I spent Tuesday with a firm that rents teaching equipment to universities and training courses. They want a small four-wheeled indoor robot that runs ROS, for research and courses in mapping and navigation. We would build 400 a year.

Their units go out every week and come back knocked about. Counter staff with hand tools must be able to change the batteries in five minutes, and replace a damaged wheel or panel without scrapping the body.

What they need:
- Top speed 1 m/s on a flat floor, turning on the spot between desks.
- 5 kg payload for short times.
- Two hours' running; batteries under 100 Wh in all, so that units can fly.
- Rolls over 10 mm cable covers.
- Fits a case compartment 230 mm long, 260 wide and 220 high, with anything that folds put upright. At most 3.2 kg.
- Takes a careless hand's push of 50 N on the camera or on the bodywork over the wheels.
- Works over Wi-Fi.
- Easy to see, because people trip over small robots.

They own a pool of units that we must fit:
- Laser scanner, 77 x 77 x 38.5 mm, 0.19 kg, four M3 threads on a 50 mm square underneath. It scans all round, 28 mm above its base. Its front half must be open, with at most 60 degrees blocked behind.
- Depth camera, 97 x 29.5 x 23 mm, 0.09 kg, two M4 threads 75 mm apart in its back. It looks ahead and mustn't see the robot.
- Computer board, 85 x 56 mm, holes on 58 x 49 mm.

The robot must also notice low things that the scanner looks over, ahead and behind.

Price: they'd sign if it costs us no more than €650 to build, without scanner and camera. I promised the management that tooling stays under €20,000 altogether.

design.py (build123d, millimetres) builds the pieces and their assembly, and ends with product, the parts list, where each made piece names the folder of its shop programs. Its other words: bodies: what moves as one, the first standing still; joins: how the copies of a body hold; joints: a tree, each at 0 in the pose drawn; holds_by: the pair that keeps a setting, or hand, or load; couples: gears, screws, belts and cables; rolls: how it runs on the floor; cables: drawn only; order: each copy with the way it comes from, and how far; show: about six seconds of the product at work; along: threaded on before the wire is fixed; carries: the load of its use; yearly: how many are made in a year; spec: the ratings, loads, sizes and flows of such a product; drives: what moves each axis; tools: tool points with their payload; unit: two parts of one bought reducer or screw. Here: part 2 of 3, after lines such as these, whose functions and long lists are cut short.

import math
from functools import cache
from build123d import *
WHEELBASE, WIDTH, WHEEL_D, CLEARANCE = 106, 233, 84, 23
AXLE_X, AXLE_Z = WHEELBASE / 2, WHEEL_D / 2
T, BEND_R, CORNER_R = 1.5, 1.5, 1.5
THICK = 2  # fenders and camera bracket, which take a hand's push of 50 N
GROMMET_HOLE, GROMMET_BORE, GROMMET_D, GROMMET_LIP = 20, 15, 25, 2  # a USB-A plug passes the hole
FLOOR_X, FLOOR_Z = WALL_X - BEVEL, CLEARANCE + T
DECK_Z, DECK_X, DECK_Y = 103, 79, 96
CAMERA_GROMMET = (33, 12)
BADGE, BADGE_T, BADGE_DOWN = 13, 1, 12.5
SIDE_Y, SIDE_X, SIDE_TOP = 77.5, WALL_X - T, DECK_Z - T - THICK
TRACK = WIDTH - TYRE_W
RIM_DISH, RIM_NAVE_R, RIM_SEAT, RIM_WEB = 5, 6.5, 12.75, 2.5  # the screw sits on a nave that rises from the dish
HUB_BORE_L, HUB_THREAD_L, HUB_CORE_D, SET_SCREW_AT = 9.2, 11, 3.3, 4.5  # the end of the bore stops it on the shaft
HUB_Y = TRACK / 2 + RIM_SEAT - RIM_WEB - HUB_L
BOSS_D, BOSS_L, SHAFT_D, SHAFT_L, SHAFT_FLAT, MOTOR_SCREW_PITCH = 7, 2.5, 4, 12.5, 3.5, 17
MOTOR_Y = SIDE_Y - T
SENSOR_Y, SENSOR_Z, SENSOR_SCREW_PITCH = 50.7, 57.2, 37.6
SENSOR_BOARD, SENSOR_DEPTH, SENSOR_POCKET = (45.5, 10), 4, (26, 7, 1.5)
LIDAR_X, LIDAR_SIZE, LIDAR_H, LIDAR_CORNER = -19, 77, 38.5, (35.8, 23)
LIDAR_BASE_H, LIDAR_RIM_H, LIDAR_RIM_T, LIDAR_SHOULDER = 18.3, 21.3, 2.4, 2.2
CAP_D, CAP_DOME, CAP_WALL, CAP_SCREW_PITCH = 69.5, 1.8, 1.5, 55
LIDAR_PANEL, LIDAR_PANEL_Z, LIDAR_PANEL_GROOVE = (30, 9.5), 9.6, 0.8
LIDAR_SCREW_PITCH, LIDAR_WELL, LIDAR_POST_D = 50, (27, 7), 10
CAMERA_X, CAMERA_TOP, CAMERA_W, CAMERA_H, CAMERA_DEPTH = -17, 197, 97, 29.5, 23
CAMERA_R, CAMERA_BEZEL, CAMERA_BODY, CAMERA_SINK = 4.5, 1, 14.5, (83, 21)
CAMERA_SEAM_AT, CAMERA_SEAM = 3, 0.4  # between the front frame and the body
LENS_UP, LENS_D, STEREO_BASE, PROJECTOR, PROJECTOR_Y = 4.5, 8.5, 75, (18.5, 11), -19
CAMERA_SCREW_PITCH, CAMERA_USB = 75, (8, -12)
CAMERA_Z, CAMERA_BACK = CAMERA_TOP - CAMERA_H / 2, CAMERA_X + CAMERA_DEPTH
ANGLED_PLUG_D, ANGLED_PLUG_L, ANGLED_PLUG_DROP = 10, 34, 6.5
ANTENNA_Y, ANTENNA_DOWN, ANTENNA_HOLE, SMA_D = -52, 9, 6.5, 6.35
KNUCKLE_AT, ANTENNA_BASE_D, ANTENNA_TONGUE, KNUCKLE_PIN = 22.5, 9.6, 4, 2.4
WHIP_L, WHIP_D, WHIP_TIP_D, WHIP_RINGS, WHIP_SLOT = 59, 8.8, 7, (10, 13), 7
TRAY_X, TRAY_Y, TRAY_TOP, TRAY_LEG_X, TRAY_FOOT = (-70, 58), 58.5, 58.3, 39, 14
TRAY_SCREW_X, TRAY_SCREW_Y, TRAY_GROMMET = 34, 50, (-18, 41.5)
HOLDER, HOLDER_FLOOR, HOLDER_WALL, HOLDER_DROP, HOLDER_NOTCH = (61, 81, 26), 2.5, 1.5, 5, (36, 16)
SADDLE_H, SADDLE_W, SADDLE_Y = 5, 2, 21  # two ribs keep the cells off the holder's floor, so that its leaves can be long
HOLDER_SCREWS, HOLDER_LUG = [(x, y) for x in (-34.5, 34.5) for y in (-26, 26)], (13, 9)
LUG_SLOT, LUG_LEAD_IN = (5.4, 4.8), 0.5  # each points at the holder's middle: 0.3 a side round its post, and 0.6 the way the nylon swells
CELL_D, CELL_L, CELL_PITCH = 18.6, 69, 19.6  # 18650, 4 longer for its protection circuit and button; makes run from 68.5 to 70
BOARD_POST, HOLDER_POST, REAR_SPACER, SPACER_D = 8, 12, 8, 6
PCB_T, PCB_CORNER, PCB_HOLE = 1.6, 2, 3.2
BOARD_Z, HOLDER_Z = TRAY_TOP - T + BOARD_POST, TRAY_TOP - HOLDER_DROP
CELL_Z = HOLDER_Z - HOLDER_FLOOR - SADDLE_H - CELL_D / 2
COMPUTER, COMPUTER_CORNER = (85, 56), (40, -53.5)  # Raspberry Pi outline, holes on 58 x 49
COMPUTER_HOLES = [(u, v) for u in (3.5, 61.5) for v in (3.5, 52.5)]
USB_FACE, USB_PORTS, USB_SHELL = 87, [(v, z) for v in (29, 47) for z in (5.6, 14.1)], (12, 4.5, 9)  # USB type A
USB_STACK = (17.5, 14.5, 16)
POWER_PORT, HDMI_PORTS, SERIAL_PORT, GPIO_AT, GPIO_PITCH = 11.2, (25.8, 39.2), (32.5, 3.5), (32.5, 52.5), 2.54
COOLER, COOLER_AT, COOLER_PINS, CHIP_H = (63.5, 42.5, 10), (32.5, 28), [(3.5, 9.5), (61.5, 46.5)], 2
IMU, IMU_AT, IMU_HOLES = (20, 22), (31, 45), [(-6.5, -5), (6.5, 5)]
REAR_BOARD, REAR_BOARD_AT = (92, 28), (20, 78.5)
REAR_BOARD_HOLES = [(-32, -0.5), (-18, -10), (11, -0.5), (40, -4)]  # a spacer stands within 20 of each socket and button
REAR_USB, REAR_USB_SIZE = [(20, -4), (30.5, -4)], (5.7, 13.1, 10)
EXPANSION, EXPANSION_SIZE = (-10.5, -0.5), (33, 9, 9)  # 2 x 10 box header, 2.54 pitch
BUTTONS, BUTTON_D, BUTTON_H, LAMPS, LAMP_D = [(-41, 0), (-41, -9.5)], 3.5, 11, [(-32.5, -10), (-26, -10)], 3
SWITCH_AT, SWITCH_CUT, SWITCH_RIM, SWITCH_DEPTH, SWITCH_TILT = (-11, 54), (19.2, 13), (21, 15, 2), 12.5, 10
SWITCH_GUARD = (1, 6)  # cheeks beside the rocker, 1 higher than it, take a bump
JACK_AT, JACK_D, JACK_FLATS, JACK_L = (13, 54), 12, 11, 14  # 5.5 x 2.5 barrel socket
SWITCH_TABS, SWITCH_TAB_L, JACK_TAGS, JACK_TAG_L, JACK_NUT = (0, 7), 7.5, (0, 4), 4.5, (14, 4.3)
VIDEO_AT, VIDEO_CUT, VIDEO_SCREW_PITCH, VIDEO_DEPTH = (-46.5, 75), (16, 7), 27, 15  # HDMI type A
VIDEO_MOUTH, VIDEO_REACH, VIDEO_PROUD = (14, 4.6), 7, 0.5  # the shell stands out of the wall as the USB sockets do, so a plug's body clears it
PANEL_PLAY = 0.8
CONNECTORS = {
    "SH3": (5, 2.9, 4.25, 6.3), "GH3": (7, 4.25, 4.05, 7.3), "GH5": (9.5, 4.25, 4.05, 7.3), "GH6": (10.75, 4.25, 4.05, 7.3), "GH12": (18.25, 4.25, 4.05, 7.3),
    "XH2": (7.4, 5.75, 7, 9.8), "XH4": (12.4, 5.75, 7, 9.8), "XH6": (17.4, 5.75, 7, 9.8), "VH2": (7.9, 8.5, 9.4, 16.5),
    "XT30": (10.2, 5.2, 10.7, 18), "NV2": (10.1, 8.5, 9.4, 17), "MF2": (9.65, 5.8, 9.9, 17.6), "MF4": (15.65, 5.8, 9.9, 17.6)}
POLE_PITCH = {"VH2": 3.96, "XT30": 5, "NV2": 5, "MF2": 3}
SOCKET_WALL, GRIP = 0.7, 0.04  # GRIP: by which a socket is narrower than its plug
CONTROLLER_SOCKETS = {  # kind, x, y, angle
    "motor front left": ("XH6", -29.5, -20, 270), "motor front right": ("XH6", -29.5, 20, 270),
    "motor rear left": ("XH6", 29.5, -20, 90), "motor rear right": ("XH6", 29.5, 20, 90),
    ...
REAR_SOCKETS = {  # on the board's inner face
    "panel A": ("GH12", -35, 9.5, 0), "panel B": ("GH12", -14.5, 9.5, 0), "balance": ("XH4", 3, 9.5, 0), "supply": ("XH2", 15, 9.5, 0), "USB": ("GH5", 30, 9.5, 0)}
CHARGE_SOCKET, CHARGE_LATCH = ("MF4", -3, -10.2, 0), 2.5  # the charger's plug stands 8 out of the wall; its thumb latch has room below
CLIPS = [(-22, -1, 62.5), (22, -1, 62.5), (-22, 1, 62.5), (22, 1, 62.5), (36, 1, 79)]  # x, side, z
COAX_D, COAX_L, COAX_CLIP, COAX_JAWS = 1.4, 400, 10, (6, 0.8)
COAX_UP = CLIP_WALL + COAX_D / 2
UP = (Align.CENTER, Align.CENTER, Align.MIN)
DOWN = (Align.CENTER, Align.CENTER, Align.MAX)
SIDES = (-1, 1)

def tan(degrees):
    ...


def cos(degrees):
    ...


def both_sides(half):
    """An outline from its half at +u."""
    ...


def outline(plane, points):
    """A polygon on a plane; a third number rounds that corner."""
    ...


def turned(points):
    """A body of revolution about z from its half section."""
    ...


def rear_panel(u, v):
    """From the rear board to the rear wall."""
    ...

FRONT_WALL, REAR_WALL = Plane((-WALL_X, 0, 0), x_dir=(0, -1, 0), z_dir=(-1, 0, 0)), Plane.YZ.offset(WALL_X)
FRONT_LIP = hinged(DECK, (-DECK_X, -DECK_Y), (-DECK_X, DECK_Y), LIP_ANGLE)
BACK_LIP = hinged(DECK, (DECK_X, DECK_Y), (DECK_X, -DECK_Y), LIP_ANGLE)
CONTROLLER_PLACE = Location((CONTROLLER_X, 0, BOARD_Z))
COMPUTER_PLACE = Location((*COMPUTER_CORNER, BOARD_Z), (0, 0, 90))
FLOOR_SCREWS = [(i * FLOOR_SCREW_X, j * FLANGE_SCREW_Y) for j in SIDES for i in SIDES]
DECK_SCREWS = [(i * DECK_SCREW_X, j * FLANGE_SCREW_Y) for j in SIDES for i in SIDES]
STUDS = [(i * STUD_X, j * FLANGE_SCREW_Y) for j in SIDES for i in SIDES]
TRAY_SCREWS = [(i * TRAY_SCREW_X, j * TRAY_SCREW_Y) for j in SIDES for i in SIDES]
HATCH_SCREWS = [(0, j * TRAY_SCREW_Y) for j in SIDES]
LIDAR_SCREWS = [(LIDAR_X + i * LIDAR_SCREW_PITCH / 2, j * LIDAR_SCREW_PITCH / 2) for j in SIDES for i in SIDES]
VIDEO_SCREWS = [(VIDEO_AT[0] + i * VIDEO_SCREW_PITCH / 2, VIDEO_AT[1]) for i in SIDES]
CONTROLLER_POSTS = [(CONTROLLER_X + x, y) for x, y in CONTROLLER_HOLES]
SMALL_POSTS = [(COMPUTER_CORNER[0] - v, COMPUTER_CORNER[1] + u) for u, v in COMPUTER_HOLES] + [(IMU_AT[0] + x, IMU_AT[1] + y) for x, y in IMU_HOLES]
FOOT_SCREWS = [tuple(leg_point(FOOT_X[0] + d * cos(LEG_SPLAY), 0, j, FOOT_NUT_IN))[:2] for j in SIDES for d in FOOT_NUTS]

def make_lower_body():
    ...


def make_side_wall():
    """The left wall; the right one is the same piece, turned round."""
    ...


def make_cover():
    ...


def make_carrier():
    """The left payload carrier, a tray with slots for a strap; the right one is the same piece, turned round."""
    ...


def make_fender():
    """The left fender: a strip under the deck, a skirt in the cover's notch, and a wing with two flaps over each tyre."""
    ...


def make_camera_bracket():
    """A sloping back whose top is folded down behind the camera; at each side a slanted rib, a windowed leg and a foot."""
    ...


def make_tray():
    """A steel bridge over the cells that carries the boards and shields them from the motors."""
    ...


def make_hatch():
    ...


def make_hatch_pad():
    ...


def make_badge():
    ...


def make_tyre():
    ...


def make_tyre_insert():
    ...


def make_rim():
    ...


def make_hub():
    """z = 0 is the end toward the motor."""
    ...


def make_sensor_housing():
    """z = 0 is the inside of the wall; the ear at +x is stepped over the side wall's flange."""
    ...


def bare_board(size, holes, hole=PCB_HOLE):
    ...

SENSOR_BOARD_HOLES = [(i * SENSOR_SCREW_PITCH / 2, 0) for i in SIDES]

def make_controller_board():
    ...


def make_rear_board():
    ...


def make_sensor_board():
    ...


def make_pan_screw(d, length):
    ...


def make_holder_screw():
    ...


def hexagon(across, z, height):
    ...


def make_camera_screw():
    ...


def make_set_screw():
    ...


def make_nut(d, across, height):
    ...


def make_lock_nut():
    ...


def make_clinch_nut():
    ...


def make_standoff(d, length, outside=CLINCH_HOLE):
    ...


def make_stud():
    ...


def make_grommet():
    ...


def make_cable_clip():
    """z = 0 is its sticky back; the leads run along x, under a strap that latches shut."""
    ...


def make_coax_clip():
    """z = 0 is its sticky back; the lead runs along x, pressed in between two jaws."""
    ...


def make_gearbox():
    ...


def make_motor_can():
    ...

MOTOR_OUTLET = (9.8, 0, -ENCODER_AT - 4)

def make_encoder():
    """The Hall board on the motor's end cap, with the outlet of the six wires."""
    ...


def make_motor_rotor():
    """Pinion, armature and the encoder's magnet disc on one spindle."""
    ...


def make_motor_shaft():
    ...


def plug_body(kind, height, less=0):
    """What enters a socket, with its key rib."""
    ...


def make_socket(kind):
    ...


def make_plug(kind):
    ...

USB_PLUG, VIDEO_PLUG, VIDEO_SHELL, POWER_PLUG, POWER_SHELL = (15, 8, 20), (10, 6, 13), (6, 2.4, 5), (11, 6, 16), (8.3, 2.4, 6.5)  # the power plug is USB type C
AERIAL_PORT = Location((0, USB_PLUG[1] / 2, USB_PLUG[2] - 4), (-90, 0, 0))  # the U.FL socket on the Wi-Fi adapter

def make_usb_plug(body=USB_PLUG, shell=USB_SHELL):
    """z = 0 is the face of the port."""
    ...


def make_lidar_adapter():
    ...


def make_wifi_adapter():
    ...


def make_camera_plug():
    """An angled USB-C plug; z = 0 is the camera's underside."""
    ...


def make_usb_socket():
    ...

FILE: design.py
def make_expansion_header():
    length, width, height = EXPANSION_SIZE
    with BuildPart() as header:
        Box(length, width, height, align=UP)
        with Locations((0, 0, height)):
            Box(length - 2.2, width - 2.4, 6.5, align=DOWN, mode=Mode.SUBTRACT)
        with Locations((0, -width / 2, height)):
            Box(4.5, width, 6.5, align=DOWN, mode=Mode.SUBTRACT)
        with GridLocations(GPIO_PITCH, GPIO_PITCH, 10, 2):
            Box(0.64, 0.64, height - 0.5, align=UP)
    return header.part


def make_button():
    with BuildPart() as button:
        Box(6, 6, 3.6, align=UP)
        Cylinder(BUTTON_D / 2, BUTTON_H, align=UP)
    return button.part


def make_lamp():
    with BuildPart() as lamp:  # on its spacer
        Cylinder(2, 7, align=UP)
        Cylinder(LAMP_D / 2, REAR_SPACER + 2 * T, align=UP)
        fillet(lamp.edges().sort_by(Axis.Z)[-1], 1.4)
    return lamp.part


def make_video_socket():
    """z = 0 is the inside of the wall; the shell reaches through it."""
    with BuildPart() as socket:
        with BuildSketch():
            SlotOverall(VIDEO_SCREW_PITCH + 9, 9)
        extrude(amount=-6)
        Box(VIDEO_CUT[0] + 3, 9, VIDEO_DEPTH, align=DOWN)
        with BuildSketch():
            RectangleRounded(*[v - PANEL_PLAY for v in VIDEO_CUT], 0.6)
        extrude(amount=T + VIDEO_PROUD)
        with BuildSketch(Plane.XY.offset(T + VIDEO_PROUD)):
            Trapezoid(*VIDEO_MOUTH, 70, rotation=180)
        extrude(amount=-VIDEO_REACH, mode=Mode.SUBTRACT)
        with GridLocations(VIDEO_SCREW_PITCH, 0, 2, 1):
            Hole(1.5)
    return socket.part


def make_switch_housing():
    (length, width), rim = SWITCH_CUT, SWITCH_RIM[2]
    with BuildPart() as housing:
        Box(*SWITCH_RIM, align=UP)
        fillet(housing.edges().filter_by(Axis.Z), 1)
        cheek, high = SWITCH_GUARD
        for side in SIDES:
            guard = both_sides([(length / 2, rim), (length / 2 - 1, high, 1)])
            extrude(outline(Plane.XZ.offset(side * (SWITCH_RIM[1] - cheek) / 2), guard), amount=cheek / 2, both=True)
        Box(length - 0.3, width - 0.3, SWITCH_DEPTH, align=DOWN)
        with BuildSketch(Plane.XZ):  # snap wedges
            end = length / 2 - 0.2
            Polygon((end, -0.8), (end + 0.75, -2.9), (end, -8), align=None)
            mirror(about=Plane.YZ)
        extrude(amount=3, both=True)
        with Locations((0, 0, -4.6)):
            Box(length - 2.3, width - 1.7, length, align=UP, mode=Mode.SUBTRACT)
        with Locations(Location((0, 0, rim / 2), (90, 0, 0))):
            Cylinder(0.65, width - 0.8, mode=Mode.SUBTRACT)
        with Locations(*[(x, 0, -SWITCH_DEPTH) for x in SWITCH_TABS]):
            Box(0.8, 4.8, SWITCH_TAB_L, align=DOWN)
    return housing.part


def make_switch_rocker():
    r, top = SWITCH_CUT[0] / 2 - 1.3, 1.3
    with BuildPart() as rocker:
        with BuildSketch(Plane.XZ):
            Circle(r)
            Polygon((0, top), (r, top + r * tan(SWITCH_TILT)), (r, -2), (-r, -2), (-r, top + r * tan(SWITCH_TILT)), align=None, mode=Mode.INTERSECT)
        extrude(amount=SWITCH_CUT[1] / 2 - 1, both=True)
        Cylinder(0.6, SWITCH_CUT[1] - 0.9, rotation=(90, 0, 0))
    return rocker.part


def make_dc_socket():
    with BuildPart() as socket:
        Cylinder(JACK_D / 2, JACK_L, align=DOWN)
        Box(JACK_D, JACK_FLATS, 2 * JACK_L, mode=Mode.INTERSECT)
        Cylinder(6.9, 2, align=UP)
        with Locations((0, 0, 2)):
            Cylinder(3.15, 10, align=DOWN, mode=Mode.SUBTRACT)
        Cylinder(1.22, 9, align=DOWN)
        with Locations(*[(x, 0, -JACK_L) for x in JACK_TAGS]):
            Box(0.4, 2.2, JACK_TAG_L, align=DOWN)
    return socket.part


# ---- Bought: cells, computer, inertial unit

CELL_WAYS = [((k - 1) * CELL_PITCH, (-1) ** k) for k in range(3)]  # place, and the way its plus points
# A leaf of spring-hard phosphor bronze presses on each end of each cell: 4.8 N/mm and 0.5 milliohm each.
# A cell of 68.5 bends the pair by 2.5 and is pressed with 6 N, one of 70 by 4 with 9.6 N. A leaf's tip meets its plate after 2.1, at 0.47 % strain,
# so a knock can't push even the shortest cell off the other leaf.
CONTACT, CONTACT_DOWN = (14, 0.4, 23), 1.5  # the plate, and its top below the holder's
LEAF_W, LEAF_L, LEAF_TIP = 12, 16, (2.5, 4.5)  # the tip flares out and leads the cell in
LEAF_GAP, LEAF_SUNK = 66, 0.3  # between the crests of a free pair; as fitted, each is drawn this far into its cell
BAY_END = HOLDER[1] / 2 - HOLDER_WALL
CONTACT_PLACES = [(x, j * (BAY_END + CONTACT[1] / 2), -CONTACT_DOWN - CONTACT[2] / 2) for x, _ in CELL_WAYS for j in SIDES]  # let into the end walls


def make_cell():
    """z = 0 is the button of its plus."""
    r = CELL_D / 2
    with BuildPart() as cell:
        turned([(0, 0), (3.3, 0), (3.3, -1.2), (r, -1.2, 0.5), (r, -CELL_L, 0.5), (0, -CELL_L)])
    return cell.part


def make_cell_holder():
    """It hangs from z = 0, open toward the hatch. Its four lugs slide over posts, which take the screws' pull."""
    width, _, height = HOLDER
    bays = 2 * CELL_PITCH + CELL_D + 0.4
    with BuildPart() as holder:
        Box(*HOLDER, align=DOWN)
        fillet(holder.edges().filter_by(Axis.Z), 1)
        with BuildSketch(Plane.XY.offset(HOLDER_DROP - HOLDER_POST)):
            with Locations(*[(x - math.copysign(HOLDER_LUG[0] - HOLDER_LUG[1], x) / 2, y) for x, y in HOLDER_SCREWS]):
                SlotOverall(*HOLDER_LUG)
            with Locations(*[Location((x, y), math.degrees(math.atan2(y, x))) for x, y in HOLDER_SCREWS]):
                SlotOverall(*LUG_SLOT, mode=Mode.SUBTRACT)
        extrude(amount=HOLDER_POST - T)
        chamfer([edge for top in holder.faces().group_by(Axis.Z)[-1] for edge in top.inner_wires()[0].edges()], LUG_LEAD_IN)
        with Locations((0, 0, -HOLDER_FLOOR)):
            Box(bays, 2 * BAY_END, height, align=DOWN, mode=Mode.SUBTRACT)
            with GridLocations(CELL_PITCH, 0, 2, 1):
                Box(CELL_PITCH - CELL_D, 2 * BAY_END, SADDLE_H + CELL_D / 2 + 1, align=DOWN)
            with GridLocations(0, 2 * SADDLE_Y, 1, 2):
                Box(bays, SADDLE_W, SADDLE_H, align=DOWN)
        with Locations((0, 0, -height)):  # room for fingers
            Box(width, *HOLDER_NOTCH, align=UP, mode=Mode.SUBTRACT)
        with Locations(*CONTACT_PLACES):
            Box(*CONTACT, mode=Mode.SUBTRACT)
    return holder.part


def make_cell_contacts(gap=CELL_L - 2 * LEAF_SUNK):
    """A plate at each end of each cell, with a leaf folded down from its top. gap: between the crests, as the cells bend them; LEAF_GAP gives the free shape."""
    thick, crest, (flare, tip) = CONTACT[1], (gap / 2, -HOLDER_FLOOR - LEAF_L), LEAF_TIP
    across, tilt = thick * math.hypot(1, (BAY_END - crest[0]) / LEAF_L), 1.5 * (gap - LEAF_GAP) / 2 / LEAF_L
    leaf = [(BAY_END + thick - across, -HOLDER_FLOOR), crest, (crest[0] + flare + tilt * tip, crest[1] - tip)]
    with BuildPart() as contacts:
        with Locations(*CONTACT_PLACES):
            Box(*CONTACT)
        for x, _ in CELL_WAYS:
            for side in SIDES:
                strip = [(side * y, z) for y, z in (*leaf, *[(y + across, z) for y, z in reversed(leaf)])]
                extrude(outline(Plane.YZ.offset(x), strip), amount=LEAF_W / 2, both=True)
    return contacts.part


BLOWER_PORT = (66.8, 48)


def make_computer():
    """z = 0 is the underside, the origin the corner by the power socket."""
    with BuildPart() as board:
        with BuildSketch():
            RectangleRounded(*COMPUTER, 3, align=(Align.MIN, Align.MIN))
            with Locations(*COMPUTER_HOLES):
                Circle(1.35, mode=Mode.SUBTRACT)
            with Locations(*COOLER_PINS):
                Circle(1.5, mode=Mode.SUBTRACT)
        extrude(amount=PCB_T)
        for u, v, size in ((33, 23, 17), (33, 39, 11), (52, 33, 12), (14, 38, 11)):  # processor, memory, bridge, radio
            with Locations((u, v, PCB_T)):
                Box(size, size, CHIP_H, align=UP)
        with Locations((*GPIO_AT, PCB_T)):
            Box(20 * GPIO_PITCH, 2 * GPIO_PITCH, 2.5, align=UP)
        with Locations((5, 28, 0)):  # memory card
            Box(15, 11, 1.4, align=DOWN)
    return board.part


def make_computer_ports():
    width, high, deep = USB_SHELL
    at_face = (Align.MAX, Align.CENTER, Align.MIN)
    with BuildPart() as ports:
        with Locations(*[(USB_FACE, v, PCB_T) for v, _ in USB_PORTS[::2]]):
            Box(*USB_STACK, align=at_face)
        with Locations(*[(USB_FACE, v, z - high / 2) for v, z in USB_PORTS]):
            Box(deep, width - GRIP, high, align=at_face, mode=Mode.SUBTRACT)
        with Locations((USB_FACE, 10.2, PCB_T)):  # network
            Box(21, 16, 13.5, align=at_face)
        with Locations((USB_FACE, 10.2, PCB_T + 3)):
            Box(14, 12, 8, align=at_face, mode=Mode.SUBTRACT)
        for u, (across, thick, reach) in ((POWER_PORT, POWER_SHELL), *[(u, VIDEO_SHELL) for u in HDMI_PORTS]):
            with Locations((u, -1, PCB_T)):
                Box(across + 1, 7, 3.2, align=(Align.CENTER, Align.MIN, Align.MIN))
            with Locations((u, -1, PCB_T + 1.6)):
                Box(across - GRIP, reach, thick, align=(Align.CENTER, Align.MIN, Align.CENTER), mode=Mode.SUBTRACT)
        with Locations((*SERIAL_PORT, PCB_T)):
            add(make_socket("SH3"))
        with Locations((*GPIO_AT, PCB_T + 2.5)):
            with GridLocations(GPIO_PITCH, GPIO_PITCH, 20, 2):
                Box(0.64, 0.64, 6, align=UP)
        with Locations((*BLOWER_PORT, PCB_T)):
            Box(3, 6, 4, align=UP)
    return ports.part


def make_cooler():
    """A finned sink with a blower, on the computer's chips; it has the computer's origin."""
    length, width, height = COOLER
    (u, v), base = COOLER_AT, PCB_T + CHIP_H
    with BuildPart() as cooler:
        with Locations((u, v, base)):
            Box(length, width, 2, align=UP)
        with Locations((u - 12, v, base)):
            with GridLocations(0, 3.5, 1, 11):
                Box(20, 1.2, height, align=UP)
        with Locations((u + 13, v, base)):
            Box(30, 30, height, align=UP)
        with Locations((u + 13, v, base + height)):
            Cylinder(11, 5, align=DOWN, mode=Mode.SUBTRACT)
            Cylinder(6, 5, align=DOWN)
        with Locations(*[(*p, 0) for p in COOLER_PINS]):
            Cylinder(1.5 + GRIP / 2, base, align=UP)
    return cooler.part


def make_inertial_unit():
    with BuildPart() as unit:
        add(bare_board(IMU, IMU_HOLES, 2.7))
        with Locations((0, 0, PCB_T)):
            Box(3.8, 5.2, 1.1, align=UP)
    return unit.part


# ---- Bought: lidar, z = 0 on the deck


def lidar_plan(z, inset=0):
    """A square with bowed sides and cut corners."""
    far, near, bow = LIDAR_CORNER[0] - inset, LIDAR_CORNER[1] - inset / 2, LIDAR_SIZE / 2 - inset
    with BuildSketch(Plane.XY.offset(z)) as plan:
        with BuildLine():
            for k in range(4):
                a, b, c, d = (Vector(p).rotate(Axis.Z, 90 * k) for p in ((far, -near), (bow, 0), (far, near), (near, far)))
                ThreePointArc(a, b, c)
                Line(c, d)
        make_face()
        fillet(plan.vertices(), 3)
    return plan.sketch


def make_lidar_base():
    step = LIDAR_RIM_H - LIDAR_BASE_H
    with BuildPart() as base:
        extrude(lidar_plan(0), amount=LIDAR_RIM_H)
        fillet(base.faces().sort_by(Axis.Z)[-1].edges(), LIDAR_SHOULDER)
        extrude(lidar_plan(LIDAR_BASE_H - 1, LIDAR_RIM_T), amount=step + 1, mode=Mode.SUBTRACT)
        for k in range(4):  # the rim drops at each corner
            corner = Plane.YZ.rotated((0, 0, 45 + 90 * k)).offset(CAP_D / 2 - 4)
            half = (LIDAR_CORNER[0] - LIDAR_CORNER[1]) * cos(45) + 0.5
            extrude(outline(corner, both_sides([(half, LIDAR_BASE_H), (half + 1.4 * step, LIDAR_RIM_H)])), amount=CAP_D / 4, mode=Mode.SUBTRACT)
        with BuildPart(mode=Mode.SUBTRACT):  # an oval groove in the front
            with BuildSketch(Plane.YZ.offset(-LIDAR_SIZE / 2)):
                with Locations((0, LIDAR_PANEL_Z)):
                    SlotOverall(*LIDAR_PANEL)
                    SlotOverall(*[v - 2 * LIDAR_PANEL_GROOVE for v in LIDAR_PANEL], mode=Mode.SUBTRACT)
            extrude(amount=3)
            extrude(lidar_plan(0, 0.6), amount=LIDAR_BASE_H, mode=Mode.SUBTRACT)
        with Locations((0, 0, LIDAR_WELL[1] + 4)):  # the motor's well and its bearing post
            Cylinder(CAP_D / 4, LIDAR_BASE_H, align=UP, mode=Mode.SUBTRACT)
            Cylinder(LIDAR_POST_D / 2, 9, align=UP)
        Cylinder(LIDAR_WELL[0] / 2, LIDAR_WELL[1], align=UP, mode=Mode.SUBTRACT)
        with Locations(Location((0, 0, LIDAR_WELL[1] + 3), (180, 0, 0))):
            add(plug_body("GH5", 3, GRIP), mode=Mode.SUBTRACT)
        with GridLocations(LIDAR_SCREW_PITCH, LIDAR_SCREW_PITCH, 2, 2):
            Cylinder(1.5, 6, align=UP, mode=Mode.SUBTRACT)
    return base.part


def make_lidar_cap():
    r, flange = CAP_D / 2, LIDAR_RIM_H - 0.8
    with BuildPart() as cap:
        with BuildSketch(Plane.XZ) as section:
            with BuildLine():
                dome = RadiusArc((0, LIDAR_H), (r, LIDAR_H - CAP_DOME), r * r / (2 * CAP_DOME))
                Polyline(dome @ 1, (r, flange), (0, flange), dome @ 0)
            make_face()
            fillet(section.vertices().sort_by_distance((r, LIDAR_H, 0))[0], 1.2)
        revolve(axis=Axis.Z)
        extrude(lidar_plan(LIDAR_BASE_H - 1, LIDAR_RIM_T + 0.1), amount=flange - LIDAR_BASE_H + 1)
        Cylinder(r - CAP_WALL, LIDAR_H - CAP_DOME - CAP_WALL, align=UP, mode=Mode.SUBTRACT)
        with Locations((0, 0, flange)):
            with GridLocations(CAP_SCREW_PITCH, CAP_SCREW_PITCH, 2, 2):
                Cylinder(1.7, 1.5, align=DOWN, mode=Mode.SUBTRACT)
        with Locations((0, 0, LIDAR_H)):
            Cylinder(1, 0.4, align=DOWN, mode=Mode.SUBTRACT)
    return cap.part


def make_lidar_rotor():
    """The motor's bell, the platter, and the laser and receiver on it."""
    bell, platter = LIDAR_WELL[1] + 4.5, LIDAR_BASE_H + 1.5
    with BuildPart() as rotor:
        turned([(LIDAR_POST_D / 2 + 0.05, bell), (CAP_D / 4 - 1, bell), (CAP_D / 4 - 1, platter), (CAP_D / 2 - 5, platter), (CAP_D / 2 - 5, platter + 2), (0, platter + 2), (0, platter + 1), (LIDAR_POST_D / 2 + 0.05, platter + 1)])
        with Locations((0, 0, platter + 2)):
            Box(24, 32, 12, align=UP)
        with Locations(*[Location((0, 8 * j, platter + 8), (0, -90, 0)) for j in SIDES]):
            Cylinder(5.5, 26, align=UP)
    return rotor.part


# ---- Bought: camera, the origin in the middle of its face, looking along -x

LENSES = [(j * STEREO_BASE / 2, LENS_UP) for j in (-1, 0, 1)]
WINDOW_T = 1


def camera_openings(x):
    with BuildSketch(Plane.YZ.offset(x)) as openings:
        with Locations(*LENSES):
            Circle(LENS_D / 2)
        with Locations((PROJECTOR_Y, LENS_UP)):
            SlotOverall(*PROJECTOR)
    return openings.sketch


def camera_pane(inset):
    with BuildSketch(Plane.YZ) as pane:
        RectangleRounded(CAMERA_W - 2 * inset, CAMERA_H - 2 * inset, CAMERA_R - inset)
    return pane.sketch


def make_camera_housing():
    with BuildPart() as housing:
        extrude(camera_pane(0), amount=CAMERA_BODY)
        chamfer(housing.faces().sort_by(Axis.X)[0].edges(), 0.4)
        fillet(housing.faces().sort_by(Axis.X)[-1].edges(), 1)
        extrude((camera_pane(0) - camera_pane(CAMERA_SEAM)).moved(Location((CAMERA_SEAM_AT, 0, 0))), amount=CAMERA_SEAM, mode=Mode.SUBTRACT)
        with BuildSketch(Plane.YZ.offset(CAMERA_BODY)):
            RectangleRounded(*CAMERA_SINK, 2)
        extrude(amount=CAMERA_DEPTH - CAMERA_BODY)
        extrude(camera_pane(CAMERA_BEZEL), amount=WINDOW_T, mode=Mode.SUBTRACT)
        extrude(camera_openings(0), amount=8, mode=Mode.SUBTRACT)
        with Locations((CAMERA_DEPTH, 0, 0)):  # cooling fins
            with GridLocations(0, 4, 1, 15):
                Box(12, 2, CAMERA_H, mode=Mode.SUBTRACT)
        with Locations(*[Location((CAMERA_DEPTH, j * CAMERA_SCREW_PITCH / 2, 0), (0, 90, 0)) for j in SIDES]):
            Cylinder(2, 6, align=DOWN, mode=Mode.SUBTRACT)
        with Locations((CAMERA_USB[0], 0, -CAMERA_H / 2)):  # 1/4-20 tripod socket
            Cylinder(6.35 / 2, 7, align=UP, mode=Mode.SUBTRACT)
        with BuildSketch(Plane.XY.offset(-CAMERA_H / 2)):
            with Locations(CAMERA_USB):
                SlotOverall(8.3, 2.5 - GRIP, rotation=90)
        extrude(amount=7, mode=Mode.SUBTRACT)
    return housing.part


def make_camera_window():
    with BuildPart() as window:
        extrude(camera_pane(CAMERA_BEZEL), amount=WINDOW_T)
        extrude(camera_openings(0), amount=WINDOW_T, mode=Mode.SUBTRACT)
    return window.part


def make_camera_optics():
    """Two infrared imagers, the colour imager, and the dot projector with its flood lamp."""
    with BuildPart() as optics:
        extrude(camera_openings(WINDOW_T + 0.5), amount=7.5 - WINDOW_T)
        with BuildSketch(Plane.YZ.offset(WINDOW_T + 0.5)):
            with Locations(*LENSES, (PROJECTOR_Y + 2, LENS_UP)):
                Circle(LENS_D / 4)
            with Locations((PROJECTOR_Y - 4, LENS_UP)):
                Rectangle(3.5, 3.5)
        extrude(amount=-1)
    return optics.part


# ---- Bought: antenna, z = 0 on the cover's rear lip

SMA_L, SMA_NUT, SMA_TAIL = 9.5, (8, 2), 9


def make_antenna_socket():
    with BuildPart() as socket:
        hexagon(SMA_NUT[0], -T - SMA_NUT[1], SMA_NUT[1])
        with Locations((0, 0, -T)):
            Cylinder(SMA_D / 2, SMA_L + T, align=UP)
        Cylinder(1.6, SMA_TAIL, align=DOWN)
    return socket.part


def make_antenna_base():
    r, start, neck = ANTENNA_BASE_D / 2, SMA_NUT[1] + 1, KNUCKLE_AT - WHIP_D / 2 - 0.1
    with BuildPart() as base:
        turned([(SMA_D / 2, start), (r, start), (r, 11), (r - 0.3, 11.3), (r - 0.3, neck), (0, neck), (0, SMA_L), (SMA_D / 2, SMA_L)])
        with Locations((0, 0, start)):  # flutes for the fingers
            with PolarLocations(r + 0.5, 10):
                Cylinder(0.8, 7, align=UP, mode=Mode.SUBTRACT)
        with BuildSketch(Plane.XZ):
            with Locations((0, neck)):
                SlotCenterToCenter(2 * (KNUCKLE_AT - neck), 7, rotation=90)
        extrude(amount=ANTENNA_TONGUE / 2, both=True)
        with Locations((0, 0, KNUCKLE_AT)):
            Cylinder(KNUCKLE_PIN / 2, WHIP_D - 0.4, rotation=(90, 0, 0))
    return base.part


def make_antenna_whip():
    """The origin is the knuckle."""
    r, tip = WHIP_D / 2, WHIP_TIP_D / 2
    with BuildPart() as whip:
        turned([(0, -r), (r, -r), (r, 2 * r), (tip, 0.6 * WHIP_L), (tip, WHIP_L, tip - 0.5), (0, WHIP_L)])
        with BuildSketch(Plane.XZ):
            Circle(r)
            Rectangle(WHIP_D, WHIP_L, align=(Align.CENTER, Align.MIN))
        extrude(amount=r, both=True, mode=Mode.INTERSECT)
        Box(WHIP_D, ANTENNA_TONGUE, WHIP_D, mode=Mode.SUBTRACT)
        Box(r, ANTENNA_TONGUE, WHIP_SLOT, align=(Align.MAX, Align.CENTER, Align.MIN), mode=Mode.SUBTRACT)  # the fork opens further on the side that it folds to
        Cylinder(KNUCKLE_PIN / 2, WHIP_D, rotation=(90, 0, 0), mode=Mode.SUBTRACT)
        with Locations(*[(0, 0, WHIP_L - d) for d in WHIP_RINGS]):
            Torus(tip, 0.4, mode=Mode.SUBTRACT)
    return whip.part


# ---- Where things lie

FLIP = Location((0, 0, 0), (180, 0, 0))
CORNERS = {"front left": (-1, -1), "rear left": (1, -1), "front right": (-1, 1), "rear right": (1, 1)}


def up(points, z):
    return [Location((*p, z)) for p in points]


def down(points, z):
    return [Location((*p, z)) * FLIP for p in points]


def lift(z):
    return Location((0, 0, z))


def axle(end, side, y):
    """On a wheel's axis, y from the middle, z pointing outward and x toward the robot's nearer end."""
    return Plane((end * AXLE_X, side * y, AXLE_Z), x_dir=(end, 0, 0), z_dir=(0, side, 0)).location


def on_rear_wall(y, z, out=0):
    return REAR_WALL.location * Location((y, z, out))


MOTORS = [axle(*c, MOTOR_Y) for c in CORNERS.values()]
WHEELS = [axle(*c, TRACK / 2) for c in CORNERS.values()]
HUBS = [axle(*c, HUB_Y) for c in CORNERS.values()]
TYRES = [Location((i * AXLE_X, j * TRACK / 2, AXLE_Z), (90, 0, 0)) for i, j in CORNERS.values()]  # all treads point the same way
SENSORS = [Plane((i * SIDE_X, j * SENSOR_Y, SENSOR_Z), x_dir=(0, j, 0), z_dir=(i, 0, 0)).location for i, j in CORNERS.values()]
SENSOR_BOARDS = [s * lift(-SENSOR_DEPTH - PCB_T) for s in SENSORS]
SENSOR_HOLES = [s * Location((*p, 0)) for s in SENSORS for p in SENSOR_BOARD_HOLES]
REAR_PLACE = on_rear_wall(*REAR_BOARD_AT, -T - REAR_SPACER - PCB_T)
IMU_PLACE = Location((*IMU_AT, BOARD_Z))
LIDAR_PLACE, CAMERA_PLACE = Location((LIDAR_X, 0, DECK_Z)), Location((CAMERA_X, 0, CAMERA_Z))
CAMERA_PLUG_PLACE = CAMERA_PLACE * Location((*CAMERA_USB, -CAMERA_H / 2))
ANTENNA_PLACE = BACK_LIP.location * Location((DECK_Y - ANTENNA_Y, ANTENNA_DOWN, 0), (0, 0, 90))
KNUCKLE = (ANTENNA_PLACE * lift(KNUCKLE_AT)).position
SWITCH_PLACE, JACK_PLACE, VIDEO_PLACE = on_rear_wall(*SWITCH_AT), on_rear_wall(*JACK_AT), on_rear_wall(*VIDEO_AT, -T)
ROCKER_PLACE = SWITCH_PLACE * Location((0, 0, SWITCH_RIM[2] / 2), (0, SWITCH_TILT, 0))
HUB_PORT, CAMERA_PORT, LIDAR_PORT, WIFI_PORT = (COMPUTER_PLACE * Plane((USB_FACE, v, z), x_dir=(0, 1, 0), z_dir=(1, 0, 0)).location for v, z in USB_PORTS)
COAX_CLIP_PLACE = COMPUTER_PLACE * Location((USB_FACE - COAX_CLIP / 2, USB_PORTS[-1][0], PCB_T + USB_STACK[2]))  # on the Wi-Fi adapter's port
POWER_PLUG_PLACE, VIDEO_PLUG_PLACE = (COMPUTER_PLACE * Location((u, -1, PCB_T + 1.6), (90, 0, 0)) for u in (POWER_PORT, HDMI_PORTS[0]))

# Each keyed socket: kind, place, and the copy that it is soldered to
SOCKETS = {
    **{f"controller {name}": (kind, CONTROLLER_PLACE * Location((x, y, PCB_T), a), "Controller board-1") for name, (kind, x, y, a) in CONTROLLER_SOCKETS.items()},
    **{f"rear {name}": (kind, REAR_PLACE * Location((x, y, 0), a) * FLIP, "Rear board-1") for name, (kind, x, y, a) in REAR_SOCKETS.items()},
    **{f"sensor {name}": ("GH6", SENSOR_BOARDS[k] * FLIP, f"Sensor board-{k + 1}") for k, name in enumerate(CORNERS)},
    "inertial unit": ("GH6", IMU_PLACE * Location((-3.5, 7, PCB_T)), "Inertial unit-1"),
    "charge": (CHARGE_SOCKET[0], REAR_PLACE * Location((*CHARGE_SOCKET[1:3], PCB_T)), "Rear board-1")}
PLUGS = {
    **{name: socket[:2] for name, socket in SOCKETS.items() if name != "charge"},
    "lidar": ("GH5", LIDAR_PLACE * lift(LIDAR_WELL[1] + 4) * FLIP),
    "adapter": ("GH5", LIDAR_PORT * lift(USB_PLUG[2] - 4)),
    "serial": ("SH3", COMPUTER_PLACE * Location((*SERIAL_PORT, PCB_T)))}


def places(table, kind):
    return [entry[1] for entry in table.values() if entry[0] == kind]


def copy_in(table, name, what):
    kind = table[name][0]
    return f"{kind} {what}-{[n for n in table if table[n][0] == kind].index(name) + 1}"


def socket(name):
    return copy_in(SOCKETS, name, "socket")


def plug(name):
    return copy_in(PLUGS, name, "plug")

def spread(locations, piece):
    return [place * piece for place in locations]


if __name__ == "__main__":
    m3x5, m3x6, m25x6, clinch, nut = make_pan_screw(3, 5), make_pan_screw(3, 6), make_pan_screw(2.5, 6), make_clinch_nut(), make_lock_nut()
    left_and_right = [Location(), Location((0, 0, 0), 180)]
    assembly = Compound(children=[
        Location() * make_lower_body(),  # Lower body-1
        *spread(left_and_right, make_side_wall()),  # Side wall
        *spread(left_and_right, make_fender()),  # Fender
        Location() * make_cover(),  # Cover-1
        *spread(left_and_right, make_carrier()),  # Carrier
        Location() * make_camera_bracket(),  # Camera bracket-1
        Location() * make_tray(),  # Tray-1
        lift(CLEARANCE) * make_hatch(),  # Hatch-1
        lift(FLOOR_Z) * make_hatch_pad(),  # Hatch pad-1
        FRONT_LIP.location * Location((DECK_Y, BADGE_DOWN, 0)) * make_badge(),  # Badge-1
        *spread(WHEELS, make_rim()),  # Rim
        *spread(TYRES, make_tyre()),  # Tyre
        *spread(TYRES, make_tyre_insert()),  # Tyre insert
        *spread(HUBS, make_hub()),  # Hub
        *spread([h * Location((SHAFT_FLAT - SHAFT_D / 2 + 4, 0, SET_SCREW_AT), (0, 90, 0)) for h in HUBS], make_set_screw()),  # Set screw
        *spread([w * lift(RIM_SEAT) for w in WHEELS], make_pan_screw(4, 10)),  # Wheel screw
        *spread(MOTORS, make_gearbox()),  # Gearbox
        *spread(MOTORS, make_motor_can()),  # Motor can
        *spread(MOTORS, make_encoder()),  # Encoder
        *spread(MOTORS, make_motor_rotor()),  # Motor rotor
        *spread(MOTORS, make_motor_shaft()),  # Motor shaft
        *spread([m * Location((k * MOTOR_SCREW_PITCH / 2, 0, T)) for m in MOTORS for k in SIDES], m3x6),  # Motor screw
        *spread(down(DECK_SCREWS, SIDE_TOP - T), clinch),  # Deck nut
        *spread(up(DECK_SCREWS, DECK_Z + T), make_pan_screw(3, 10)),  # Deck screw
        *spread(up(FLOOR_SCREWS, FLOOR_Z + T), clinch),  # Floor nut
        *spread(down(FLOOR_SCREWS, CLEARANCE), m3x6),  # Floor screw
        *spread(down(STUDS, DECK_Z - T), make_stud()),  # Fender stud
        *spread(down(STUDS, SIDE_TOP - T), nut),  # Fender nut
        *spread(up(TRAY_SCREWS + HATCH_SCREWS, FLOOR_Z + T), clinch),  # Tray nut
        *spread(down(TRAY_SCREWS, CLEARANCE), m3x6),  # Tray screw
        *spread(down(HATCH_SCREWS, CLEARANCE), m3x6),  # Hatch screw
        *spread(SENSORS, make_sensor_housing()),  # Sensor housing
        *spread(SENSOR_BOARDS, make_sensor_board()),  # Sensor board
        *spread([h * lift(T) for h in SENSOR_HOLES], make_pan_screw(3, 12)),  # Sensor screw
        *spread([h * lift(-SENSOR_DEPTH - PCB_T) * FLIP for h in SENSOR_HOLES], nut),  # Sensor nut
        lift(HOLDER_Z) * make_cell_holder(),  # Cell holder-1
        lift(HOLDER_Z) * make_cell_contacts(),  # Cell contacts-1
        *spread([Location((x, way * CELL_L / 2, CELL_Z), (-90 * way, 0, 0)) for x, way in CELL_WAYS], make_cell()),  # Cell
        *spread(down(HOLDER_SCREWS, TRAY_TOP), make_standoff(3, HOLDER_POST)),  # Holder post
        *spread(down(HOLDER_SCREWS, TRAY_TOP - HOLDER_POST), make_holder_screw()),  # Holder screw
        CONTROLLER_PLACE * make_controller_board(),  # Controller board-1
        *spread(up(CONTROLLER_POSTS, TRAY_TOP - T), make_standoff(3, BOARD_POST)),  # Controller post
        *spread(up(CONTROLLER_POSTS, BOARD_Z + PCB_T), m3x6),  # Controller screw
        COMPUTER_PLACE * make_computer(),  # Computer-1
        COMPUTER_PLACE * make_computer_ports(),  # Computer ports-1
        COMPUTER_PLACE * make_cooler(),  # Cooler-1
        IMU_PLACE * make_inertial_unit(),  # Inertial unit-1
        *spread(up(SMALL_POSTS, TRAY_TOP - T), make_standoff(2.5, BOARD_POST)),  # Small post
        *spread(up(SMALL_POSTS, BOARD_Z + PCB_T), m25x6),  # Small screw
        *spread([HUB_PORT, CAMERA_PORT], make_usb_plug()),  # USB plug
        LIDAR_PORT * make_lidar_adapter(),  # Lidar adapter-1
        WIFI_PORT * make_wifi_adapter(),  # Wi-Fi adapter-1
        COAX_CLIP_PLACE * make_coax_clip(),  # Coax clip-1
        VIDEO_PLUG_PLACE * make_usb_plug(VIDEO_PLUG, VIDEO_SHELL),  # Video plug-1
        POWER_PLUG_PLACE * make_usb_plug(POWER_PLUG, POWER_SHELL),  # Power plug-1
        REAR_PLACE * make_rear_board(),  # Rear board-1
        *spread([REAR_PLACE * p for p in up(REAR_BOARD_HOLES, PCB_T)], make_standoff(3, REAR_SPACER, SPACER_D)),  # Rear spacer
        *spread([REAR_PLACE * p for p in down(REAR_BOARD_HOLES, 0)], m3x5),  # Spacer screw
        *spread([on_rear_wall(*rear_panel(*p)) for p in REAR_BOARD_HOLES], m3x5),  # Rear screw
        *spread([REAR_PLACE * p for p in up(REAR_USB, PCB_T)], make_usb_socket()),  # USB socket
        REAR_PLACE * Location((*EXPANSION, PCB_T)) * make_expansion_header(),  # Expansion header-1
        *spread([REAR_PLACE * p for p in up(BUTTONS, PCB_T)], make_button()),  # Button
        *spread([REAR_PLACE * p for p in up(LAMPS, PCB_T)], make_lamp()),  # Lamp
        VIDEO_PLACE * make_video_socket(),  # Video socket-1
        *spread([on_rear_wall(*p) for p in VIDEO_SCREWS], m3x6),  # Video screw
        SWITCH_PLACE * make_switch_housing(),  # Switch housing-1
        ROCKER_PLACE * make_switch_rocker(),  # Switch rocker-1
        JACK_PLACE * make_dc_socket(),  # DC socket-1
        JACK_PLACE * lift(-T) * FLIP * make_nut(JACK_D, *JACK_NUT),  # DC nut-1
        *spread(places(SOCKETS, "GH3"), make_socket("GH3")),  # GH3 socket
        *spread(places(SOCKETS, "GH5"), make_socket("GH5")),  # GH5 socket
        *spread(places(SOCKETS, "GH6"), make_socket("GH6")),  # GH6 socket
        *spread(places(SOCKETS, "GH12"), make_socket("GH12")),  # GH12 socket
        *spread(places(SOCKETS, "XH2"), make_socket("XH2")),  # XH2 socket
        *spread(places(SOCKETS, "XH4"), make_socket("XH4")),  # XH4 socket
        *spread(places(SOCKETS, "XH6"), make_socket("XH6")),  # XH6 socket
        *spread(places(SOCKETS, "VH2"), make_socket("VH2")),  # VH2 socket
        *spread(places(SOCKETS, "XT30"), make_socket("XT30")),  # XT30 socket
        *spread(places(SOCKETS, "NV2"), make_socket("NV2")),  # NV2 socket
        *spread(places(SOCKETS, "MF2"), make_socket("MF2")),  # MF2 socket
        *spread(places(SOCKETS, "MF4"), make_socket("MF4")),  # MF4 socket
        *spread(places(PLUGS, "SH3"), make_plug("SH3")),  # SH3 plug
        *spread(places(PLUGS, "GH3"), make_plug("GH3")),  # GH3 plug
        *spread(places(PLUGS, "GH5"), make_plug("GH5")),  # GH5 plug
        *spread(places(PLUGS, "GH6"), make_plug("GH6")),  # GH6 plug
        *spread(places(PLUGS, "GH12"), make_plug("GH12")),  # GH12 plug
        *spread(places(PLUGS, "XH2"), make_plug("XH2")),  # XH2 plug
        *spread(places(PLUGS, "XH4"), make_plug("XH4")),  # XH4 plug
        *spread(places(PLUGS, "XH6"), make_plug("XH6")),  # XH6 plug
        *spread(places(PLUGS, "VH2"), make_plug("VH2")),  # VH2 plug
        *spread(places(PLUGS, "XT30"), make_plug("XT30")),  # XT30 plug
        *spread(places(PLUGS, "NV2"), make_plug("NV2")),  # NV2 plug
        *spread(places(PLUGS, "MF2"), make_plug("MF2")),  # MF2 plug
        *spread([*up([(LIDAR_X, 0), CAMERA_GROMMET], DECK_Z), Location((TRAY_GROMMET[0], TRAY_Y, TRAY_GROMMET[1]), (-90, 0, 0))], make_grommet()),  # Grommet
        *spread([Location((x, side * MOTOR_Y, z), (90 * side, 0, 0)) for x, side, z in CLIPS], make_cable_clip()),  # Cable clip
        LIDAR_PLACE * make_lidar_base(),  # Lidar base-1
        LIDAR_PLACE * make_lidar_cap(),  # Lidar cap-1
        LIDAR_PLACE * make_lidar_rotor(),  # Lidar rotor-1
        *spread(down(LIDAR_SCREWS, DECK_Z - T), m3x6),  # Lidar screw
        CAMERA_PLACE * make_camera_housing(),  # Camera housing-1
        CAMERA_PLACE * make_camera_window(),  # Camera window-1
        CAMERA_PLACE * make_camera_optics(),  # Camera optics-1
        CAMERA_PLUG_PLACE * make_camera_plug(),  # Camera plug-1
        *spread([Location((CAMERA_BACK + THICK, j * CAMERA_SCREW_PITCH / 2, CAMERA_Z), (0, 90, 0)) for j in SIDES], make_camera_screw()),  # Camera screw
        *spread(up(FOOT_SCREWS, DECK_Z + THICK), clinch),  # Foot nut
        *spread(down(FOOT_SCREWS, DECK_Z - T), m3x6),  # Foot screw
        ANTENNA_PLACE * make_antenna_socket(),  # Antenna socket-1
        ANTENNA_PLACE * make_nut(SMA_D, *SMA_NUT),  # Antenna nut-1
        ANTENNA_PLACE * make_antenna_base(),  # Antenna base-1
        Location(KNUCKLE) * make_antenna_whip(),  # Antenna whip-1
    ])


# ---- The product


def copies(name, *numbers):
    return [f"{name}-{k}" for k in numbers]


def each(name, count=4):
    return copies(name, *range(1, count + 1))


def made(folder, material, finish):
    return {"folder": folder, "material": material, "finish": finish}


def bought(name, material, finish, grams, **more):
    return {"bought": name, "material": material, "finish": finish, "grams": grams, **more}


def thread(d, pitch, start, end, male=False):
    return {"male": male, "d": d, "pitch": pitch, "from": list(start), "to": list(end)}


def put(names, way=None, travel=30, path=None):
    step = {"put": [names] if isinstance(names, str) else names}
    return {**step, "path": path} if path else {**step, "from": list(way), "travel": travel} if way else step


def outward(place):
    return [round(v, 4) for v in Plane(place).z_dir]


X, Y, Z = Vector(1, 0, 0), Vector(0, 1, 0), Vector(0, 0, 1)


def lead(d, finish, *corners):
    """A cable in straight runs from corner to corner, each rounded to three diameters."""
    corners, radius = [Vector(c) for c in corners], 3 * d
    ways = [(b - a).normalized() for a, b in zip(corners, corners[1:])]
    points = [(corners[0], ways[0])]
    for corner, before, after in zip(corners[1:], ways, ways[1:]):
        back = radius * tan(before.get_angle(after) / 2)
        points += [(p, way) for p, way in ((corner - before * back, before), (corner + after * back, after)) if (p - points[-1][0]).length > 0.5]
    points = [p for p in points if (p[0] - corners[-1]).length > 0.5] + [(corners[-1], ways[-1])]
    return {"d": d, "finish": finish, "through": [["chassis", [round(v, 2) for v in p], [round(v, 3) for v in way]] for p, way in points]}


def out_of(place, start, run, across=0):
    """The end of a lead, and its first corner."""
    return [(place * Location((across, 0, z))).position for z in (start, start + run)]


def from_plug(name, run, across=0):
    kind, place = PLUGS[name]
    return out_of(place, CONNECTORS[kind][3], run, across)


def into(name, z, across=0):
    """The last corner of a lead, at height z over a plug that stands upright, and its end."""
    end = from_plug(name, 0, across)[0]
    return [Vector(end.X, end.Y, z), end]


# The ways of the harness
WALL_RUN, RISER_Y, NOSE_RUN, SWITCH_RUN, JACK_RUN = SIDE_Y - 4, 67, (-89, 3), 66.5, 70
LOW_ARCH, MOTOR_ARCH, SIGNAL_ARCH, POWER_ARCH, SUPPLY_ARCH, LOOP_Z = 82, 85.5, 89.5, 91, 94, 96.8
COAX_RISE_Y, COAX_LOOP_Y, COAX_PITCH, COAX_DROP_X = 20.5, 52, 15, 60
RED, DARK, GREY = "red pvc", "black pvc", "grey pvc"
POLES = ((RED, 1), (DARK, -1))


def motor_lead(k, name):
    start, corner = out_of(MOTORS[k] * Location(MOTOR_OUTLET) * FLIP, 0, 9)
    x, y = (NOSE_RUN[0], NOSE_RUN[1] * CORNERS[name][1]) if corner.X < 0 else (corner.X, corner.Y)
    forward = [(x, y, AXLE_Z)] * (corner.X < 0)
    return lead(3, GREY, start, corner, *forward, (x, y, MOTOR_ARCH), *into(f"controller motor {name}", MOTOR_ARCH))


def sensor_lead(name):
    (end, side), (start, corner), (over, pin) = CORNERS[name], from_plug(f"sensor {name}", 7.5), into(f"controller sensor {name}", LOW_ARCH)
    y = side * WALL_RUN
    along = [(over.X, y, SENSOR_Z)] * (end > 0)
    return lead(2.5, GREY, start, corner, (corner.X, y, SENSOR_Z), *along, (over.X, y, LOW_ARCH), over, pin)


def into_pole(name, pin):
    return into(f"controller {name}", POWER_ARCH, pin * POLE_PITCH[CONTROLLER_SOCKETS[name][0]] / 2)


def power_wire(finish, tag, x, z, name, pin):
    """From a tag on the rear wall, along the right side wall, to the controller."""
    over, end = into_pole(name, pin)
    return lead(2, finish, tag, (x, tag.Y, tag.Z), (x, tag.Y + 14, z), (x, WALL_RUN, z), (over.X, WALL_RUN, z), (over.X, WALL_RUN, POWER_ARCH), over, end)


def battery_wire(finish, pin):
    over, end = into_pole("battery", pin)
    x, z = TRAY_GROMMET[0] - 1.5 + 1.3 * pin, TRAY_GROMMET[1]
    return lead(2, finish, (x, HOLDER[1] / 2, z), (x, RISER_Y, z), (over.X, RISER_Y, POWER_ARCH), over, end)


def computer_wire(finish, pin):
    """From the computer's USB-C plug, round its left end, to the controller."""
    (start, corner), (over, end) = out_of(POWER_PLUG_PLACE, POWER_PLUG[2], 8 - 1.2 * pin, -1.2 * pin), into_pole("computer", -pin)
    y = 3 + 1.2 * pin - RISER_Y
    return lead(2, finish, start, corner, (corner.X, y, corner.Z), (over.X, y, corner.Z), (over.X, y, POWER_ARCH), over, end)


def supply_lead(name, port, across, y):
    """Two cores of 5 V from the controller, across the boards, to the tail of a plug in a USB port."""
    (over, pin), (end, corner) = into(f"controller {name}", SUPPLY_ARCH), out_of(port, USB_PLUG[2], 8, across)
    return lead(2.5, RED, pin, over, (over.X, y, SUPPLY_ARCH), (corner.X, corner.Y, SUPPLY_ARCH), corner, end)


def antenna_lead():
    """From the U.FL plug through its clip, then up and to and fro over all other leads, so that nothing holds it down as the cover lifts."""
    x, _, z = (COAX_CLIP_PLACE * lift(COAX_UP)).position
    start = (x, (WIFI_PORT * AERIAL_PORT).position.Y - 1, z)
    loop = [(x + k * COAX_PITCH, side * COAX_LOOP_Y, LOOP_Z) for k, side in ((0, -1), (1, -1), (1, 1), (2, 1), (2, -1))]
    return lead(COAX_D, DARK, start, (x, COAX_RISE_Y, z), (x, COAX_RISE_Y, LOOP_Z), *loop, (COAX_DROP_X, ANTENNA_Y, LOOP_Z), *out_of(ANTENNA_PLACE * FLIP, SMA_TAIL, 6)[::-1])


def tag_end(place, x, depth):
    return (place * Location((x, 0, -depth))).position


def harness():
    switch, jack = [tag_end(SWITCH_PLACE, x, SWITCH_DEPTH + SWITCH_TAB_L) for x in SWITCH_TABS], [tag_end(JACK_PLACE, x, JACK_L + JACK_TAG_L) for x in JACK_TAGS]
    camera, hub, adapter = out_of(CAMERA_PORT, USB_PLUG[2], 19.5), out_of(HUB_PORT, USB_PLUG[2], 10.5), from_plug("adapter", 8)
    drop = (CAMERA_GROMMET[0], CAMERA_GROMMET[1] + GROMMET_BORE / 4)
    balance, panel = (TRAY_GROMMET[0] + 3, HOLDER[1] / 2, TRAY_GROMMET[1]), into("controller panel supply", MOTOR_ARCH)
    blower = [(COMPUTER_PLACE * Location(p)).position for p in ((60.5, 38, 10), (BLOWER_PORT[0], 38, 10), (*BLOWER_PORT, 10), (*BLOWER_PORT, PCB_T + 4))]
    return [
        *[motor_lead(k, name) for k, name in enumerate(CORNERS)], *[sensor_lead(name) for name in CORNERS],
        *[battery_wire(*pole) for pole in POLES], *[computer_wire(*pole) for pole in POLES],
        power_wire(RED, jack[0], JACK_RUN, 68, "DC input", -1), power_wire(DARK, jack[1], JACK_RUN, 65.5, "DC input", 1),
        power_wire(RED, switch[0], SWITCH_RUN, 63, "switch", -1), power_wire(RED, switch[1], SWITCH_RUN, 60.5, "switch", 1),
        supply_lead("lidar", LIDAR_PORT, -6.2, 44), supply_lead("camera", CAMERA_PORT, 5, 30),
        lead(2.5, RED, *panel[::-1], (panel[0].X, -WALL_RUN, MOTOR_ARCH), (panel[0].X, -WALL_RUN, 62), (46, -WALL_RUN, 62), (46, 35, 62), *from_plug("rear supply", 16)[::-1]),
        lead(2.5, "white pvc", balance, (balance[0], RISER_Y - 2, balance[2]), (20, RISER_Y - 2, 61), (56, RISER_Y - 2, 61), (56, 23, 61), *from_plug("rear balance", 10)[::-1]),
        *[lead(3.5, GREY, *from_plug(f"rear panel {x}", 8), (45, y, z), *into(f"controller panel {x}", z)) for x, y, z in (("A", -14, 89), ("B", 2, 92.7))],
        lead(3, GREY, *into("inertial unit", SIGNAL_ARCH)[::-1], (-8, 36, SIGNAL_ARCH), (-40, 34, SIGNAL_ARCH), *into("controller inertial unit", SIGNAL_ARCH)),
        lead(2, GREY, *into("serial", LOW_ARCH)[::-1], (-20, -8, LOW_ARCH), *into("controller serial", LOW_ARCH)),
        lead(3.5, DARK, *hub, (44, hub[1].Y, hub[1].Z), *from_plug("rear USB", 11)[::-1]),
        lead(3, DARK, *out_of(VIDEO_PLUG_PLACE, VIDEO_PLUG[2], 6), *out_of(VIDEO_PLACE * FLIP, VIDEO_DEPTH, 6)[::-1]),
        # The leads to the cover lie in loops, so that it lifts 150 clear while they are plugged in.
        lead(2.5, DARK, *adapter, (adapter[1].X, adapter[1].Y, LOOP_Z), (-75, 50, LOOP_Z), (-75, -28, LOOP_Z), (-38, -28, LOOP_Z), (LIDAR_X, 0, LOOP_Z), from_plug("lidar", 0)[0]),
        lead(4, "black braid", *out_of(CAMERA_PLUG_PLACE * Location((0, 0, -ANGLED_PLUG_DROP), (-90, 0, 0)), ANGLED_PLUG_L - 7, 17), (24, 24, 150), (*drop, 122),
             (*drop, LOOP_Z), (drop[0], -40, LOOP_Z), (60, -40, LOOP_Z), (60, 54, LOOP_Z), (60, camera[1].Y, camera[1].Z), *camera[::-1]),
        antenna_lead(),
        lead(1, RED, *blower)]


BLACK, SHEET, SCREW = "#1b1b1c paint", "aluminium 5052-H32", "blackened steel"
GEARMOTOR = "DC gear motor 25 mm, 12 V, 34:1 metal spur gearbox, 330 rpm, 1.19 N m and 6 A at stall, 48 count magnetic encoder for 3.5 to 20 V"
LIDAR = "360 degree lidar, 30 m, 5 V 0.5 A, brushless motor, 77 x 77 x 38.5 (RPLIDAR S2)"
CAMERA = "stereo depth camera with infrared projector, USB 3, 5 V 1 A (OAK-D Pro)"
COMPUTER_UNIT = "single-board computer, 4 x 2.4 GHz, 8 GB, 64 GB card, 5 V 2.5 A (Raspberry Pi 5)"
HOLDER_UNIT = "battery holder 3 x 18650 for protected cells of 68.5 to 70, 11.1 V 10 A, with leaf contacts at both ends (66 apart when free, 6 to 10 N), four slotted lugs and a balance lead"
SWITCH = "snap-in rocker power switch 21 x 15 with guard cheeks, one pole, 24 V 10 A"
JACK = "power jack 5.5 x 2.5 with M12 neck and two tags, 24 V 5 A"
ANTENNA = "hinged Wi-Fi antenna 2.4 and 5 GHz, RP-SMA, friction hinge"
SMA = f"RP-SMA bulkhead socket 1/4-36 with {COAX_L} mm coaxial lead and U.FL plug"
FAMILIES = {  # name, rating of a contact, grams
    "SH3": ("JST SH 3-way", "1 A", 0.1), "GH3": ("JST GH 3-way", "1 A", 0.2), "GH5": ("JST GH 5-way", "1 A", 0.3), "GH6": ("JST GH 6-way", "1 A", 0.3), "GH12": ("JST GH 12-way", "1 A", 0.6),
    "XH2": ("JST XH 2-way", "3 A", 0.3), "XH4": ("JST XH 4-way", "3 A", 0.6), "XH6": ("JST XH 6-way", "3 A", 0.9), "VH2": ("JST VH 2-way", "10 A", 1),
    "XT30": ("XT30 2-way", "15 A", 1), "NV2": ("JST NV 2-way", "10 A", 1.1), "MF2": ("Micro-Fit 2-way", "8.5 A", 0.6), "MF4": ("Micro-Fit 4-way", "8.5 A", 1.1)}
SMA_PITCH = round(25.4 / 36, 3)


def clips_on(side):
    return [f"Cable clip-{k}" for k, clip in enumerate(CLIPS, 1) if clip[1] == side]


def side_group(side):
    """A side wall with its fender, motors and hubs."""
    k = (side + 3) // 2
    pair, out = (2 * k - 1, 2 * k), (0, side, 0)
    motor = ["Gearbox", "Motor can", "Encoder", "Motor rotor", "Motor shaft"]
    return [
        {"group": f"fender {k}", "steps": [put(f"Fender-{k}"), put(copies("Fender stud", *pair), Z, 12)]},
        {"group": f"side {k}", "steps": [
            put(f"Side wall-{k}"), put(copies("Deck nut", *pair), -Z, 6), put(copies("Floor nut", *pair), Z, 6),
            put(f"@fender {k}", Z), put(copies("Fender nut", *pair), -Z, 10), put(clips_on(side), (0, -side, 0)),
            *[put([f"{name}-{n}" for name in motor], (0, -side, 0), 40) for n in pair],
            put(copies("Motor screw", *range(4 * k - 3, 4 * k + 1)), out), put(copies("Hub", *pair), out),
            *[put(f"Set screw-{n}", (end, 0, 0), 50) for n, end in zip(pair, SIDES)]]},
        put(f"@side {k}", out, 80)]


def sensor_steps(k, name):
    end, pair = CORNERS[name][0], (2 * k - 1, 2 * k)
    return [
        put(f"Sensor housing-{k}", path=[[-12 * end, 0, 0], [0, 0, 60]]),
        {"group": f"sensor {k}", "steps": [put(f"Sensor board-{k}"), put(socket(f"sensor {name}"), (-end, 0, 0), 10)]},
        put(f"@sensor {k}", path=[[-8 * end, 0, 0], [0, 0, 60]]), put(copies("Sensor screw", *pair), (end, 0, 0)),
        put(copies("Sensor nut", *pair), (-end, 0, 0), 8), put(plug(f"sensor {name}"), (-end, 0, 0), 8)]


def wheel_steps(k, name):
    out = (0, CORNERS[name][1], 0)
    return [
        {"group": f"tyre {k}", "steps": [put(f"Tyre-{k}"), put(f"Tyre insert-{k}", out, 40)]},
        {"group": f"wheel {k}", "steps": [put(f"Rim-{k}"), put(f"@tyre {k}", out, 40)]},
        put(f"@wheel {k}", out, 45), put(f"Wheel screw-{k}", out)]


ON_CONTROLLER, ON_REAR_BOARD = [f"controller {name}" for name in CONTROLLER_SOCKETS], [f"rear {name}" for name in REAR_SOCKETS]
PANEL_PARTS = [*each("USB socket", 2), "Expansion header-1", *each("Button", 2), *each("Lamp", 2)]
IN_USB_PORTS = [*each("USB plug", 2), "Lidar adapter-1", "Wi-Fi adapter-1"]
ANTENNA_OUT = outward(ANTENNA_PLACE)

product = {
    "name": "Four-wheeled ROS research robot",
    "yearly": 400,
    "pieces": {
        "Lower body": made("lower_body", SHEET, BLACK),
        "Side wall": made("side_wall", SHEET, BLACK),
        "Cover": made("cover", SHEET, BLACK),
